Subject: Inline purifier for our gas panels

Hello,

We build gas panels that feed laboratory instruments and process tools from cylinders. Traces of water and oil vapour in the gas upset the instruments. We need an inline gas purifier with a replaceable cartridge, about 2,000 a year.

The gases are nitrogen, helium, argon, hydrogen and air. Working pressure is up to 120 bar, with proof at 1.5 times and burst above 4 times that. Flow reaches 75 standard litres a minute with supply pressure as low as 2 bar gauge, and we can lose 0.2 bar at most. One charge should take up 5 g of water. The purifier must not shed grains or dust into the line. Panels stand outdoors at -30 to 65 °C.

The pipes end in 1/4 NPT male threads and arrive in line from opposite sides. The purifier hangs under our bracket on two 1/4-20 UNC screws, at opposite corners of a 25.4 mm square that lies square to the pipes. It may be 60 mm across and 165 mm high, with 150 mm free below it, and weigh 0.9 kg at most.

Our fitters must change the charge by hand, without tools and without opening a pipe joint. A fresh charge mustn't spill, soak up damp in storage or go in the wrong way round. The line is vented first, but if someone forgets, the gas must escape before anything comes loose.

Please mark the flow direction, and leave room for a label with 45 by 65 mm of print.

Regards,
Panel engineering

The designer's answer:

What the pressure asks for

I rate the housing at 138 bar, 2,000 psi, which leaves margin over the 120 bar asked. Proof is then 207 bar and burst 552 bar. The other hard demand is service: the pipes stay put while the charge comes out by hand.

Pipes above, charge below

A plain tube with a port at each end is the simplest purifier, but changing its charge opens both pipe joints. So I put both ports in a fixed head under the bracket and hang a screw-on shell below it. The shell drops 117 mm to clear the cartridge, within the 150 mm free.

Loose beads poured into the shell would save several pieces, but they spill and take up damp. The charge is therefore a closed cartridge with one threaded end, so it can't go in backwards. It is stored in an airtight tin.

Gas enters the head, drops through an offset drilling and runs down between cartridge and shell. It rises through the bed and leaves by the head's centre. The shell's thread and bore thus lie upstream of the bed, which is the right side for any dirt from them.

How much bed

The drying medium is 13X molecular sieve, in beads of 1.6 to 2.5 mm. At an estimated 20% of its weight in water, 5 g needs 25 g of sieve. The can's 28 mm bore and a 76 mm bed give 47 cm³, which holds 30 g, or about 6 g of water. A 22 mm bore would need 103 mm of bed for the 25 g alone. That makes the purifier 173 mm high, over the limit.

Passages for the low-pressure case

At 2 bar gauge, 75 standard litres a minute is about 25 actual litres. In a 6 mm drilling that is 15 m/s, a velocity head of about 540 Pa in argon, the densest of the gases. Allowing ten such heads for the turns and steps gives 0.05 bar. With 4 mm drillings the same sum gives 0.27 bar, over the limit before the bed and felts are counted. No drilling in the gas path is narrower than 6 mm. The gap round the can is larger: even where the can enters the head it is 1 mm wide, or 94 mm².

Closing the shell by hand

A bolted flange would carry the pressure but needs tools. One 1-1/2-12 UNF thread does the job, turned by a knurled collar. Pressure on the 39.3 mm seal bore pushes with 1,213 mm² × 13.8 MPa = 16.7 kN. Over 15 mm of engaged thread, with half the cylinder at 36.7 mm taken as metal, the shear is 19 MPa.

A face seal under the rim would depend on tightening. A hand gives well under 16.7 kN of clamp, so pressure stretches the joint and lifts the rim off its stop. I seal on the diameter instead. A 34.59 × 2.62 mm O-ring sits in a groove of the head's spigot, and the bore squeezes it about 22% whatever the torque. The gap behind it is about 0.1 mm with the shell pushed to one side, so I choose 90 Shore nitrile with no back-up ring.

If the shell is opened under pressure, its rim has passed the whole ring groove after 6.6 mm. About 10 mm of thread, nearly five turns, still holds when the gas starts to escape.

Through the thread's clearance alone the gas would leave so slowly that a quick hand could outrun it. A 3 mm vent therefore runs from the offset drilling to the relief above the spigot's thread. It passes about 1 litre of nitrogen a second, measured at the pressure inside, so the shell's 0.1 litre falls from 138 bar to about 1 bar in half a second. Each 0.1 litre of shut-off pipe adds as much.

Brass head, aluminium shell

The shell is 6061-T6 aluminium, black anodised. Its volume is about 95 cm³: 0.26 kg in aluminium but 0.81 kg in brass, which would break the mass limit. The barrel is 44 mm outside and 34 mm inside. Its hoop stress at the bore is 13.8 × (22² + 17²)/(22² − 17²) = 55 MPa. The 8 mm floor, taken as a clamped disc, sees 0.75 × 13.8 × 17²/8² = 47 MPa.

The head is nickel-plated C360 brass. It machines cleanly into small threads and drillings, and it avoids aluminium turning on aluminium at the big thread. Two flats take a 1-1/2 inch wrench while the pipes are tightened.

A cartridge that holds its beads still

Loose beads grind to dust. An 8 mm polyester felt at each end is squeezed by 1.4 mm, so the pair can follow 2.8 mm. A 2% settling of the bed uses 1.5 mm of that. Their spring-back after long, hot squeezing is to be tested. Woven stainless screens back the felts.

The can is tinned steel tube, soldered to a brass connector. A perforated cap goes over the lower end and stops on the can, so its position doesn't depend on the fill. One groove is then rolled through both, round the felt and clear of the beads. This joint needn't be gas-tight, because a leak there only leads to the bed's inlet. The solder does need to be tight, and so does the connector's own O-ring, since a leak at either would bypass the bed.

Making 2,000 a year

Head, shell and connector are turned from bar, which gives dense metal and needs no dedicated forming tools. The shop asks for thread reliefs, broken edges at the O-ring grooves and a shell bore wide enough for a stiff boring bar. The NPT ports are turned on the taper.

The can is cut from stock tube; deep drawing it would pay only at larger numbers. The cap is drawn, then pierced, so that drawing doesn't distort the holes. Felts and label are cut on steel-rule dies. Screens, sieve and O-rings are bought.

Order of assembly

Solder the can to the connector, wash and dry it. Turn it open end up and put in a screen and a felt. Pour in the beads under dry nitrogen and vibrate them down. Add the second felt, second screen and cap, then roll the groove. Fit the small O-ring and store the cartridge in its tin.

Stretch the large O-ring onto the head over a thread guard. Screw in the cartridge, then the shell. Proof test, leak test and apply the label.

Check against the brief

- Size: met, 50.8 mm across and 146 mm high, of 60 and 165 mm.
- Mass: met, 0.79 kg with cartridge, of 0.9 kg.
- Pipes and bracket: met, two opposite 1/4 NPT female ports and two 1/4-20 holes on the given square.
- Working pressure: met by calculation for the shell at 55 MPa, its thread at 19 MPa and the spigot's hollow wall at about 49 MPa (0.7 of 16.7 kN on 240 mm²), against yield at about 276 MPa for 6061-T6 and 124 MPa for soft C360. Not shown for the head's port walls: gas gives about 35 MPa (13.8 × 6.8/2.7), but the taper fittings' wedging has to be added, and the head made taller if that is too much. Proof and burst are to be tested.
- Water: not shown. The estimated 6 g leaves out hot gas and early breakthrough, which both lower the uptake. It has to be worked out from the sieve's data for 65 °C, the bed enlarged if it falls short of 5 g, then tested.
- Oil vapour: not shown. Water displaces it from 13X, so the buyer must say how much there is and a carbon layer be worked out.
- Pressure drop: to be tested. The drillings take about 0.05 bar, but the felts are unmeasured.
- Grains and dust: the felts and screens hold the beads. Fine dust is to be tested, as the felt is no rated particle filter; if any passes, one must go in above the top felt.
- Temperature: low-temperature nitrile is specified for -40 °C and stands 65 °C; cold sealing is to be tested, as is rain on the joint of brass and aluminium.
- Change by hand: no pipe joint is opened, and the shell needs 117 mm of the 150 mm. The torque to free a ring that has sat for months is to be tested.
- Gas escapes first: not yet met. The seal opens with nearly five turns still engaged, and the vent then empties a shut-off purifier in about half a second. With the supply left open no vent can empty the shell, and thrown off by pressure it can injure the fitter. It needs a catch that stops it while those turns still hold, to be freed by hand once the hissing ends. The place for that is 7 to 8.5 mm down, where the seal is open and the rim still shields the vent's jet. How the catch is mounted, what it must bear and how it is freed have to be worked out, as has where hydrogen can escape without catching fire. Vent and catch are to be tested with the supply left open.
- Spill and wrong fitting: met by the closed cartridge and its single thread.
- Damp in storage: to be tested, in an airtight tin that is still to be chosen.
- Flow mark: met, by an arrow on each wrench flat, where it stays in sight. On the bracket face a wide bracket would hide the arrows, and they would thin the metal over the port threads.
- Label: met, 50.8 by 76.2 mm for 45 by 65 mm of print.
- Volume: the processes suit 2,000 a year; not costed.

Weak spots

Nothing locks the shell under pressure. With friction at 0.15, the thread resists opening with about 0.34 N m per bar. That is 47 N m at 138 bar but only 3.4 N m at 10 bar, which a hand can turn. Venting remains a rule for the fitter even with the catch, which acts only once the seal has opened.

The metal round each port thread is only 2.7 mm thick, so overtightened taper fittings belong in the proof test. Brass and aluminium suit the five gases asked for, but rule out ammonia and corrosive gases.

The model doesn't yet have the shell's catch or a carbon layer.

design.py (build123d, millimetres) builds the pieces and their assembly, and ends with product, the parts list, where each made piece names the folder of its shop programs. Its other words: bodies: what moves as one, the first standing still; joins: how the copies of a body hold; joints: a tree, each at 0 in the pose drawn; after: joints that move first; holds_by: the pair that keeps a setting, or hand, or load; flexible: thin and springy; stops: copies that meet at the end of a range; order: each copy with the way it comes from, and how far; show: about six seconds of the product at work; stands: false if it is held, hung or bolted down; mounted: what a wall, door or bench holds; set: formed after fitting; comes_out: pulls right out; yearly: how many are made in a year; spec: the ratings, loads, sizes and flows of such a product.

FILE: design.py
"""High-pressure inline gas purifier: ported head, screw-on shell, replaceable sieve cartridge."""
from math import atan, degrees, pi, radians, sin, sqrt, tan

from build123d import *


BODY_D = 50.8
EDGE, GROOVE_EDGE = 0.3, 0.15  # broken edges; those of the O-ring grooves
DRILL_POINT = 140
PASSAGE_D = 6  # gas drillings

# Threads: major diameter, pitch, core hole
PORT_D, PORT_PITCH, PORT_CORE = 13.6, 25.4 / 18, 11.5  # 1/4-18 NPT, ASME B1.20.1, at the L1 gauge's plane before plating
PORT_TAPER, PORT_FLAT = 1 / 16, 0.1  # on the diameter; width of the pipe thread's root and crest
MOUNT_D, MOUNT_PITCH, MOUNT_CORE = 6.35, 25.4 / 20, 5.1  # 1/4-20 UNC, for the bracket's screws
SPIGOT_D, SPIGOT_PITCH, SPIGOT_CORE = 38.1, 25.4 / 12, 35.9  # 1-1/2-12 UNF
NIPPLE_D, NIPPLE_PITCH, NIPPLE_CORE = 9.525, 25.4 / 24, 8.5  # 3/8-24 UNF
SPIGOT_CREST, SHELL_ROOT, NIPPLE_CREST = 37.95, 38.18, 9.48  # major diameters as cut: classes 2A and 2B once coated
NIPPLE_PLAY = 0.06  # more off the nipple's flanks, for the nickel in its socket

# Housing gland, for an AS568-126 O-ring; lengths from the head's shoulder
SEAL_ID, SEAL_CORD = 34.59, 2.62
SEAL_ROOT, SEAL_LAND, SEAL_BORE, SEAL_MOUTH = 35.2, 39.2, 39.3, 40.8
SEAL_LEAD, SEAL_FROM, SEAL_TO, SEAL_END = 2, 3, 6.6, 8.2

# Cartridge gland, for an AS568-012 O-ring; lengths from the cartridge's seat
RING_ID, RING_CORD = 9.25, 1.78
RING_ROOT, RING_LAND, RING_BORE, RING_MOUTH = 9.5, 12.2, 12.3, 13.3
RING_LEAD, RING_FROM, RING_TO, RING_END = 1.3, 2, 4.4, 5.6

# Head
HEAD_H, HEAD_CHAMFER = 19, 0.8
FLATS, FLAT_DEPTH = 38.1, 12.7  # for a 1-1/2 inch wrench
PORT_Z = HEAD_H / 2
PORT_MOUTH = 15.5
PORT_GAUGE = (PORT_MOUTH - PORT_D) / 2  # the gauge's plane lies at the foot of the countersink
PORT_THREADED, PORT_DRILLED, PORT_DRILL = 12.5, 15, 10.7  # depths under the crown, and the drill
PORT_BORED = PORT_GAUGE + (PORT_CORE - PORT_DRILL) / PORT_TAPER
ARROW_L, ARROW_W, ARROW_DEPTH = 12, 1, 0.3
BARB_L, BARB_ANGLE = 5, 40
ARROW_STROKES = [Vector(0, -length).rotate(Axis.Z, angle) for length, angle in ((ARROW_L, 0), (BARB_L, BARB_ANGLE), (BARB_L, -BARB_ANGLE))]
MOUNT_AT = [(12.7, -12.7), (-12.7, 12.7)]
MOUNT_MOUTH = 7
MOUNT_TAPPED, MOUNT_DRILLED = 9.5, 13.5
SPIGOT_L, SPIGOT_RELIEF, SPIGOT_CHAMFER = 29, 4.3, 1.5
RECESS_D, RECESS_DEPTH, RECESS_R = 31, 12, 1  # takes the cartridge's top; the first threads stand on solid metal
SEAT_Z = RECESS_DEPTH - SPIGOT_L
SOCKET_BORED, SOCKET_TAPPED, SOCKET_DRILLED = 6.5, 21, 30  # from the cartridge's seat
FEED_Y = -11  # offset drilling from the floor of the inlet into the shell
VENT_D = 3  # from that drilling to the relief above the thread: lets the gas out while the thread still holds

# Shell
SHELL_L, COLLAR_L, BARREL_D = 127, 35, 44
SLOPE_ANGLE, RIM_CHAMFER, FOOT_CHAMFER = 30, 1.5, 1
KNURL_TEETH, KNURL_ROWS, KNURL_PITCH = 84, 7, 3  # diamonds round the collar, along it, and their length
KNURL_DEPTH, KNURL_ROOT, KNURL_ANGLE = 0.4, 0.2, 120  # the groove between them, along the axis
KNURL_L, KNURL_LEAD = KNURL_ROWS * KNURL_PITCH, KNURL_TEETH * KNURL_PITCH
COLLAR_Z = SHELL_L - COLLAR_L
BARREL_L = COLLAR_Z - (BODY_D - BARREL_D) / 2 / tan(radians(SLOPE_ANGLE))
BORE_D, FLOOR, FLOOR_R = 34, 8, 3
SEAL_DEPTH, THREAD_DEPTH, RELIEF_DEPTH, RELIEF_D = 10, 30, 34.5, 38.6

# Label
LABEL_H, LABEL_T, LABEL_R, LABEL_Z, LABEL_ANGLE = 76.2, 0.15, 3, 41.5, 130
LABEL_W = 50.8
LABEL_WRAP = degrees(LABEL_W / (BARREL_D / 2 + LABEL_T / 2))

# Cartridge
NIPPLE_L, NIPPLE_RELIEF, NIPPLE_ROOT, NIPPLE_CHAMFER = 19, 2.2, 8, 0.8
FLANGE_D, FLANGE_H, RIM_H, PLUG_H = 15, 3, 1.5, 4
PLENUM_D, PLENUM_H = 20, 2  # room in the connector that gathers the gas
CAN_D, CAN_L, TIN = 29, 94, 0.5
CAN_BORE = CAN_D - 2 * TIN
PLUG_D = CAN_BORE - 0.3  # solder fills the play
CAP_H, CAP_R, CAP_HOLE, CAP_PLAY = 8, 1, 3, 0.1  # the play a side, over the can
CAP_D = CAN_D + 2 * (CAP_PLAY + TIN)
CAP_SEAT = TIN + CAP_R - sqrt(CAP_R**2 - (CAP_R - CAP_PLAY)**2)  # the can's end stops in the cap's corner, so far over its face
CRIMP_Z, CRIMP_D, CRIMP_ANGLE, CRIMP_R = 3.5, 27.2, 30, 1  # groove rolled through cap and can, round the lower felt: height, root, flanks, radius
CAP_RINGS = [(0, 1), (4.5, 6), (9, 12)]  # radius, holes
SCREEN_D, SCREEN_T, MESH_PITCH, MESH_OPENING = 27.6, 0.5, 1.6, 1.3
FELT_D, FELT_T, FELT_SQUEEZE = 28.8, 8, 1.4  # the two pads spring back as the bed settles

# Heights in the product
FLANGE_Z = SHELL_L + SEAT_Z
CAN_Z = FLANGE_Z - FLANGE_H - RIM_H - CAN_L
TOP_SCREEN_Z = CAN_Z + CAN_L - PLUG_H - SCREEN_T
END_CAP_Z = CAN_Z - CAP_SEAT
LOW_SCREEN_Z = END_CAP_Z + TIN
BED_Z = LOW_SCREEN_Z + SCREEN_T + FELT_T - FELT_SQUEEZE
BED_L = TOP_SCREEN_Z - FELT_T + FELT_SQUEEZE - BED_Z

UP = (Align.CENTER, Align.CENTER, Align.MIN)
DOWN = (Align.CENTER, Align.CENTER, Align.MAX)


def corner(sketch, r, z):
    return sketch.vertices().sort_by_distance((r, z))[0]


def point_length(d):
    return d / 2 / tan(radians(DRILL_POINT / 2))


def drilling(d, depth):
    """What a drill takes out below z = 0, with its point."""
    with BuildPart() as hole:
        with BuildSketch(Plane.XZ):
            Polygon((0, 0), (0, -depth - point_length(d)), (d / 2, -depth), (d / 2, 0), align=None)
        revolve()
    return hole.part


def port_d(d, depth):
    """What a diameter of the pipe thread has narrowed to, so deep under the crown."""
    return d - (depth - PORT_GAUGE) * PORT_TAPER


def pipe_port():
    """The room of a 1/4 NPT port below z = 0: countersink, taper thread, taper core and drilling."""
    with BuildPart() as port:
        with BuildSketch(Plane.XZ):
            Polygon((0, 0), (0, -PORT_BORED), (PORT_DRILL / 2, -PORT_BORED),
                    *((port_d(d, PORT_THREADED) / 2, -PORT_THREADED) for d in (PORT_CORE, PORT_D)),
                    (PORT_D / 2, -PORT_GAUGE), (PORT_MOUTH / 2, 0), align=None)
        revolve()
        add(drilling(PORT_DRILL, PORT_DRILLED))
    return port.part


def cap_form(height):
    """The outside of the drawn cap, its face on z = 0 and its skirt up."""
    with BuildPart() as form:
        Cylinder(CAP_D / 2, height, align=UP)
        fillet(form.edges().sort_by(Axis.Z)[0], CAP_R + TIN)
    return form.part


def drawn_cap(height):
    with BuildPart() as cap:
        add(cap_form(height))
        offset(amount=-TIN, openings=cap.faces().sort_by(Axis.Z)[-1])
    return cap.part


def perforated_cap(height):
    with BuildPart() as cap:
        add(drawn_cap(height))
        for radius, count in CAP_RINGS:
            with PolarLocations(radius, count):
                Hole(CAP_HOLE / 2)
    return cap.part


def crimped_wall(d, bottom, top, root, crimp):
    """A thin tube between two heights, rolled in to the diameter root at the height crimp."""
    flank = (d - root) / 2 / tan(radians(CRIMP_ANGLE))
    line = [(d / 2, bottom), (d / 2, crimp - flank), (root / 2, crimp), (d / 2, crimp + flank), (d / 2, top)]
    with BuildPart() as wall:
        with BuildSketch(Plane.XZ) as section:
            Polygon(*line, *((r - TIN, z) for r, z in reversed(line)), align=None)
            fillet(section.vertices().sort_by(Axis.Y)[2:-2], CRIMP_R)
        revolve()
    return wall.part


def knurl_diamond():
    """One tooth of the knurl, on +x, its foot a little under the grooves' root."""
    flank, slant = tan(radians(KNURL_ANGLE / 2)), atan(pi * (BODY_D - KNURL_DEPTH) / KNURL_LEAD)
    half = KNURL_PITCH / 2 - KNURL_ROOT / 4
    height = KNURL_DEPTH + KNURL_ROOT / 4 / flank
    foot = Plane.YZ.offset(BODY_D / 2 - height)
    with BuildPart() as diamond:
        with BuildSketch(foot):
            Polygon((half * tan(slant), 0), (0, half), (-half * tan(slant), 0), (0, -half))
        extrude(amount=KNURL_DEPTH)
        draft(diamond.faces().sort_by(Axis.X)[1:-1], foot, degrees(atan(flank * sin(slant))))
    return diamond.part


def make_head():
    """Origin on the shoulder that stops the shell."""
    inlet, outlet = (Plane((0, side * BODY_D / 2, PORT_Z), z_dir=(0, side, 0)) for side in (-1, 1))
    seat = Plane((0, 0, SEAT_Z), x_dir=(-1, 0, 0), z_dir=(0, 0, -1))
    with BuildPart() as head:
        Cylinder(BODY_D / 2, HEAD_H, align=UP)
        chamfer(head.edges().sort_by(Axis.Z)[-1], HEAD_CHAMFER)
        chamfer(head.edges().sort_by(Axis.Z)[0], EDGE)
        # Hollow spigot with O-ring groove, thread relief and thread
        with BuildSketch(Plane.XZ) as section:
            land, root, thread, recess = SEAL_LAND / 2, SEAL_ROOT / 2, SPIGOT_CREST / 2, RECESS_D / 2
            relief = SEAL_END + SPIGOT_RELIEF
            Polygon((0, 0), (0, SEAT_Z), (recess, SEAT_Z), (recess, -SPIGOT_L),
                    (thread, -SPIGOT_L), (thread, -relief), (root, -relief),
                    (root, -SEAL_END), (land, -SEAL_END), (land, -SEAL_TO), (root, -SEAL_TO),
                    (root, -SEAL_FROM), (land, -SEAL_FROM), (land, 0), align=None)
            chamfer(corner(section, thread, -SPIGOT_L), SPIGOT_CHAMFER)
            chamfer(corner(section, land, -SEAL_END), EDGE)
            chamfer([corner(section, land, -z) for z in (SEAL_FROM, SEAL_TO)], GROOVE_EDGE)
            chamfer(corner(section, recess, -SPIGOT_L), EDGE)
            fillet(corner(section, recess, SEAT_Z), RECESS_R)
        revolve()
        # Wrench flats
        with BuildSketch(Plane.XY.offset(HEAD_H)):
            Circle(BODY_D)
            Rectangle(FLATS, BODY_D + FLATS, mode=Mode.SUBTRACT)
        extrude(amount=-FLAT_DEPTH, mode=Mode.SUBTRACT)
        chamfer(head.edges().filter_by(Axis.Y).group_by(Axis.Z)[-1], EDGE)
        # Mounting holes
        with Locations([(x, y, HEAD_H) for x, y in MOUNT_AT]):
            CounterSinkHole(MOUNT_D / 2, MOUNT_MOUTH / 2, MOUNT_TAPPED, 90)
            add(drilling(MOUNT_CORE, MOUNT_DRILLED), mode=Mode.SUBTRACT)
        # Flow arrows on the wrench flats, from inlet to outlet
        for side in (-1, 1):
            with BuildSketch(Plane((side * FLATS / 2, 0, HEAD_H - FLAT_DEPTH / 2), x_dir=(0, 0, -side), z_dir=(side, 0, 0))):
                with Locations((0, ARROW_L / 2)):
                    for stroke in ARROW_STROKES:
                        SlotCenterPoint(stroke / 2, stroke, ARROW_W)
            extrude(amount=-ARROW_DEPTH, mode=Mode.SUBTRACT)
        # Two like ports
        with Locations(inlet, outlet):
            add(pipe_port(), mode=Mode.SUBTRACT)
        # The cartridge's socket leads straight to the outlet; the inlet feeds the shell
        with Locations(outlet):
            add(drilling(PASSAGE_D, BODY_D / 2), mode=Mode.SUBTRACT)
        with Locations(seat):
            Cone(RING_BORE / 2, RING_MOUTH / 2, RING_LEAD, align=DOWN, mode=Mode.SUBTRACT)
            CounterBoreHole(NIPPLE_D / 2, RING_BORE / 2, SOCKET_BORED, SOCKET_TAPPED)
            add(drilling(NIPPLE_CORE, SOCKET_DRILLED), mode=Mode.SUBTRACT)
            with Locations((0, FEED_Y)):
                add(drilling(PASSAGE_D, PORT_Z - SEAT_Z), mode=Mode.SUBTRACT)
        # Vent, drilled through the thread relief into the feed
        with Locations(Plane((0, -SPIGOT_CREST / 2, -SEAL_END - SPIGOT_RELIEF / 2), z_dir=(0, -1, 0))):
            add(drilling(VENT_D, SPIGOT_CREST / 2 + FEED_Y), mode=Mode.SUBTRACT)
    return head.part


def make_shell():
    """Origin under the closed end."""
    diamond = knurl_diamond()
    with BuildPart() as shell:
        Cylinder(BODY_D / 2, SHELL_L, align=UP)
        chamfer(shell.edges().sort_by(Axis.Z)[-1], RIM_CHAMFER)
        # Bore, thread relief, thread, seal bore and the O-ring's lead-in
        with BuildSketch(Plane.XZ.shift_origin((0, 0, SHELL_L))) as room:
            bore, relief, thread, seal = BORE_D / 2, RELIEF_D / 2, SHELL_ROOT / 2, SEAL_BORE / 2
            Polygon((0, 0), (0, FLOOR - SHELL_L), (bore, FLOOR - SHELL_L), (bore, -RELIEF_DEPTH),
                    (relief, -RELIEF_DEPTH), (relief, -THREAD_DEPTH), (thread, -THREAD_DEPTH),
                    (thread, -SEAL_DEPTH - seal + thread), (seal, -SEAL_DEPTH), (seal, -SEAL_LEAD),
                    (SEAL_MOUTH / 2, 0), align=None)
            fillet(corner(room, bore, FLOOR - SHELL_L), FLOOR_R)
        revolve(mode=Mode.SUBTRACT)
        # Diamond knurl, rolled into the lower part of the collar
        with BuildSketch(Plane.XY.offset(COLLAR_Z + KNURL_L)):
            Circle(BODY_D)
            Circle(BODY_D / 2 - KNURL_DEPTH, mode=Mode.SUBTRACT)
        extrude(amount=-COLLAR_L, mode=Mode.SUBTRACT)
        with Locations([Location((0, 0, COLLAR_Z + row * KNURL_PITCH / 2), row * 180 / KNURL_TEETH) for row in range(2 * KNURL_ROWS + 1)]):
            with PolarLocations(0, KNURL_TEETH):
                add(diamond)
        # Barrel, between the foot's chamfer and the collar's slope
        with BuildSketch(Plane.XZ):
            Polygon((BARREL_D / 2 - FOOT_CHAMFER, 0), (BODY_D / 2, 0), (BODY_D / 2, COLLAR_Z),
                    (BARREL_D / 2, BARREL_L), (BARREL_D / 2, FOOT_CHAMFER), align=None)
        revolve(mode=Mode.SUBTRACT)
    return shell.part


def make_label():
    """Self-adhesive film, wrapped round the barrel's axis from +x on."""
    with BuildPart() as label:
        with BuildSketch(Plane.XZ):
            with Locations((BARREL_D / 2, 0)):
                Rectangle(LABEL_T, LABEL_H, align=(Align.MIN, Align.CENTER))
        revolve(revolution_arc=LABEL_WRAP)
        # Rounded corners at both ends
        with BuildSketch(Plane.YZ, Plane.YZ.rotated((0, 0, LABEL_WRAP))):
            Rectangle(2 * LABEL_R, 2 * LABEL_H)
            with GridLocations(LABEL_W, 0, 2, 1):
                RectangleRounded(LABEL_W, LABEL_H, LABEL_R, mode=Mode.SUBTRACT)
        extrude(amount=BARREL_D, mode=Mode.SUBTRACT)
    return label.part


def make_connector():
    """Hollow nipple and the can's plug in one. Origin on the flange's stop face"""
    with BuildPart() as connector:
        with BuildSketch(Plane.XZ) as section:
            land, root, thread = RING_LAND / 2, RING_ROOT / 2, NIPPLE_CREST / 2
            relief = RING_END + NIPPLE_RELIEF
            Polygon((0, 0), (land, 0), (land, RING_FROM), (root, RING_FROM), (root, RING_TO),
                    (land, RING_TO), (land, RING_END), (NIPPLE_ROOT / 2, RING_END), (NIPPLE_ROOT / 2, relief),
                    (thread, relief), (thread, NIPPLE_L), (0, NIPPLE_L), align=None)
            chamfer(corner(section, thread, NIPPLE_L), NIPPLE_CHAMFER)
            chamfer(corner(section, land, RING_END), EDGE)
            chamfer([corner(section, land, z) for z in (RING_FROM, RING_TO)], GROOVE_EDGE)
        revolve()
        for d, height in (FLANGE_D, FLANGE_H), (CAN_D, RIM_H), (PLUG_D, PLUG_H):
            with BuildSketch(connector.faces().sort_by(Axis.Z)[0]):
                Circle(d / 2)
            extrude(amount=height)
        with Locations(connector.faces().sort_by(Axis.Z)[0]):
            CounterBoreHole(PASSAGE_D / 2, PLENUM_D / 2, PLENUM_H)
    return connector.part


def make_can():
    """Thin tube; origin on the end that seats the cap"""
    return crimped_wall(CAN_D, 0, CAN_L, CRIMP_D, CRIMP_Z)


def make_end_cap():
    """Goes over the can's end. Origin under the perforated face"""
    with BuildPart() as cap:
        add(perforated_cap(CAP_R + 2 * TIN))
        add(crimped_wall(CAP_D, CAP_R + TIN, CAP_H, CRIMP_D + 2 * TIN, CAP_SEAT + CRIMP_Z))
    return cap.part


def make_felt():
    """As cut; can and bed squeeze it"""
    with BuildPart() as felt:
        Cylinder(FELT_D / 2, FELT_T, align=UP)
    return felt.part


def make_screen():
    """Woven wire as a flat grid"""
    count = int(SCREEN_D / MESH_PITCH)
    grid = GridLocations(MESH_PITCH, MESH_PITCH, count, count).locations
    with BuildPart() as screen:
        with BuildSketch():
            Circle(SCREEN_D / 2)
            with Locations([at for at in grid if at.position.length < SCREEN_D / 2 - MESH_OPENING]):
                Rectangle(MESH_OPENING, MESH_OPENING, mode=Mode.SUBTRACT)
        extrude(amount=SCREEN_T)
    return screen.part


def make_sieve_bed():
    """The room that the loose beads fill"""
    with BuildPart() as bed:
        Cylinder(CAN_BORE / 2, BED_L, align=UP)
    return bed.part


def make_o_ring(bore, cord):
    with BuildPart() as ring:
        Torus((bore + cord) / 2, cord / 2)
    return ring.part


if __name__ == "__main__":
    screen, felt = make_screen(), make_felt()
    assembly = Compound(children=[
        Location((0, 0, 0)) * make_shell(),  # Shell-1
        Location((0, 0, LABEL_Z), (0, 0, LABEL_ANGLE)) * make_label(),  # Label-1
        Location((0, 0, SHELL_L)) * make_head(),  # Head-1
        Location((0, 0, SHELL_L - (SEAL_FROM + SEAL_TO) / 2)) * make_o_ring(SEAL_ID, SEAL_CORD),  # Housing O-ring-1
        Location((0, 0, FLANGE_Z)) * make_connector(),  # Connector-1
        Location((0, 0, FLANGE_Z + (RING_FROM + RING_TO) / 2)) * make_o_ring(RING_ID, RING_CORD),  # Cartridge O-ring-1
        Location((0, 0, CAN_Z)) * make_can(),  # Can-1
        Location((0, 0, TOP_SCREEN_Z)) * screen,  # Screen-1
        Location((0, 0, TOP_SCREEN_Z - FELT_T)) * felt,  # Felt-1
        Location((0, 0, BED_Z)) * make_sieve_bed(),  # Sieve bed-1
        Location((0, 0, LOW_SCREEN_Z + SCREEN_T)) * felt,  # Felt-2
        Location((0, 0, LOW_SCREEN_Z)) * screen,  # Screen-2
        Location((0, 0, END_CAP_Z)) * make_end_cap(),  # End cap-1
    ])

WORKING_BAR = 138
SHELL_TURNS, CARTRIDGE_TURNS = 9, 12  # until each thread has let go
SHELL_OFF = 360 * 62  # the shell's whole way down, clear of the cartridge, counted as turns
INLET, OUTLET = ([0, side * BODY_D / 2, SHELL_L + PORT_Z] for side in (-1, 1))
CARTRIDGE = ["Connector-1", "Cartridge O-ring-1", "Can-1", "Screen-1", "Felt-1", "Sieve bed-1", "Felt-2", "Screen-2", "End cap-1"]
FROM_BELOW = {"from": [0, 0, -1], "travel": SHELL_L}

product = {
    "name": "Inline gas purifier with replaceable cartridge",
    "yearly": 2000,
    "pieces": {
        "Head": {"folder": "head", "material": "brass C360", "finish": "nickel", "threads": [
            {"male": True, "d": SPIGOT_D, "pitch": SPIGOT_PITCH, "from": [0, 0, -SPIGOT_L], "to": [0, 0, -SEAL_END - SPIGOT_RELIEF]},
            {"male": False, "d": NIPPLE_D, "pitch": NIPPLE_PITCH, "from": [0, 0, SEAT_Z + SOCKET_BORED], "to": [0, 0, SEAT_Z + SOCKET_TAPPED]},
            *[{"male": False, "d": PORT_D, "pitch": PORT_PITCH, "taper": PORT_TAPER, "from": [0, side * (BODY_D / 2 - PORT_GAUGE), PORT_Z],
               "to": [0, side * (BODY_D / 2 - PORT_THREADED), PORT_Z]} for side in (-1, 1)]]},
        "Shell": {"folder": "shell", "material": "aluminium 6061-T6", "finish": "black anodised", "threads": [
            {"male": False, "d": SPIGOT_D, "pitch": SPIGOT_PITCH, "from": [0, 0, SHELL_L - SEAL_DEPTH], "to": [0, 0, SHELL_L - THREAD_DEPTH]}]},
        "Label": {"folder": "label", "material": "PET", "finish": "white plastic", "flexible": True},
        "Connector": {"folder": "connector", "material": "brass C360", "finish": "brass", "threads": [
            {"male": True, "d": NIPPLE_D, "pitch": NIPPLE_PITCH, "from": [0, 0, NIPPLE_L], "to": [0, 0, RING_END + NIPPLE_RELIEF]}]},
        "Can": {"folder": "can", "material": "steel DC01", "finish": "tin", "set": True},
        "End cap": {"folder": "end_cap", "material": "steel DC01", "finish": "tin", "set": True},
        "Felt": {"folder": "felt", "material": "felt", "finish": "white felt"},  # polyester needle felt
        "Screen": {"bought": f"woven wire mesh filter disc, 16 mesh, {SCREEN_D} across", "material": "stainless steel 316", "finish": "stainless steel", "grams": 0.4},
        "Sieve bed": {"bought": "molecular sieve 13X filter media, activated, beads of 1.6 to 2.5", "material": "zeolite", "finish": "#d8c7a0 ceramic", "grams": 30},
        # The hard ring bridges its 0.1 gap without a back-up ring. Both are drawn free; their glands squeeze them 21 to 22%
        "Housing O-ring": {"bought": f"ORING {SEAL_ID}x{SEAL_CORD}, 90 Shore A, low-temperature nitrile for -40 C", "material": "rubber NBR"},
        "Cartridge O-ring": {"bought": f"ORING {RING_ID}x{RING_CORD}, 70 Shore A, low-temperature nitrile for -40 C", "material": "rubber NBR"},
    },
    "stands": False, "mounted": ["Head-1"],  # in use the head is screwed to a bracket; off the line it stands on the shell
    "bodies": {"head": ["Head-1", "Housing O-ring-1"], "shell": ["Shell-1", "Label-1"], "cartridge": CARTRIDGE},
    "joins": [["Label-1", "Shell-1", "glue"],  # its own adhesive
              ["Can-1", "Connector-1", "solder"],  # tin-silver all round: it carries the hand's torque and seals inlet from outlet
              ["Can-1", "End cap-1", "crimp"]],
    "joints": [
        # Each thread is held by its ring's drag and, more, by being tightened against its stop
        # The shell turns only until its thread lets go; the hand then draws it straight down
        {"name": "open", "type": "screw", "on": "head", "moves": "shell", "at": [0, 0, SHELL_L], "axis": [0, 0, -1],
         "pitch": SPIGOT_PITCH, "range": [0, SHELL_OFF], "comes_out": True, "holds_by": ["Housing O-ring-1", "Shell-1"]},
        {"name": "change", "type": "screw", "on": "head", "moves": "cartridge", "at": [0, 0, FLANGE_Z], "axis": [0, 0, -1],
         "pitch": NIPPLE_PITCH, "range": [0, 360 * CARTRIDGE_TURNS], "comes_out": True, "holds_by": ["Cartridge O-ring-1", "Head-1"],
         "after": {"open": SHELL_OFF}},
    ],
    "stops": [{"joint": "open", "at": 0, "between": ["Shell-1", "Head-1"]},
              {"joint": "change", "at": 0, "between": ["Connector-1", "Head-1"]}],
    "order": [
        {"group": "cartridge", "steps": [
            {"put": ["Connector-1"]},
            {"put": ["Can-1"], **FROM_BELOW},  # soldered, washed and dried before it is filled
            {"put": ["Screen-1"], **FROM_BELOW},
            {"put": ["Felt-1"], **FROM_BELOW},
            {"put": ["Sieve bed-1"], **FROM_BELOW},  # loose beads, poured into the upturned can under dry nitrogen and vibrated
            {"put": ["Felt-2"], **FROM_BELOW},
            {"put": ["Screen-2"], **FROM_BELOW},
            {"put": ["End cap-1"], **FROM_BELOW},  # pushed home on the can's end, then the groove is rolled
            {"put": ["Cartridge O-ring-1"], "from": [0, 0, 1], "travel": NIPPLE_L}]},  # the cartridge is kept in an airtight tin until it is fitted
        {"put": ["Head-1"]},
        {"put": ["Housing O-ring-1"], **FROM_BELOW},  # stretched over a thread guard
        {"put": ["@cartridge"], **FROM_BELOW},  # screwed in to its flange
        {"put": ["Shell-1"], **FROM_BELOW},  # screwed on to its rim
        {"put": ["Label-1"], "from": [-1, 0, 0], "travel": BODY_D},
    ],
    "show": [{"move": {"open": 360 * SHELL_TURNS}, "seconds": 1.5}, {"move": {"open": SHELL_OFF}, "seconds": 1},
             {"move": {"change": 360 * CARTRIDGE_TURNS}, "seconds": 1}, {"move": {"change": 0}, "seconds": 1},
             {"move": {"open": 360 * SHELL_TURNS}, "seconds": 1}, {"move": {"open": 0}, "seconds": 1}],
    "spec": {
        "size": [BODY_D, BODY_D, SHELL_L + HEAD_H], "grams": 790, "bar": WORKING_BAR, "range_c": [-40, 74],
        "mates": [["Head-1", "1/4 NPT", INLET, [0, -1, 0]], ["Head-1", "1/4 NPT", OUTLET, [0, 1, 0]],
                  *[["Head-1", "1/4-20", [x, y, SHELL_L + HEAD_H], [0, 0, 1]] for x, y in MOUNT_AT]],
        "wetted": ["Head-1", "Shell-1", "Housing O-ring-1", *CARTRIDGE], "meets": ["N2", "He", "Ar", "H2", "air"],
        "loads": [{"in": "Shell-1", "bar": WORKING_BAR}, {"in": "Head-1", "bar": WORKING_BAR}],
        "flows": [{"of": "nitrogen", "bar": WORKING_BAR, "bore": PASSAGE_D,
                   "in": [0, INLET[1] + PORT_THREADED / 2, INLET[2]], "out": [0, OUTLET[1] - PORT_THREADED / 2, OUTLET[2]]}],
    },
}
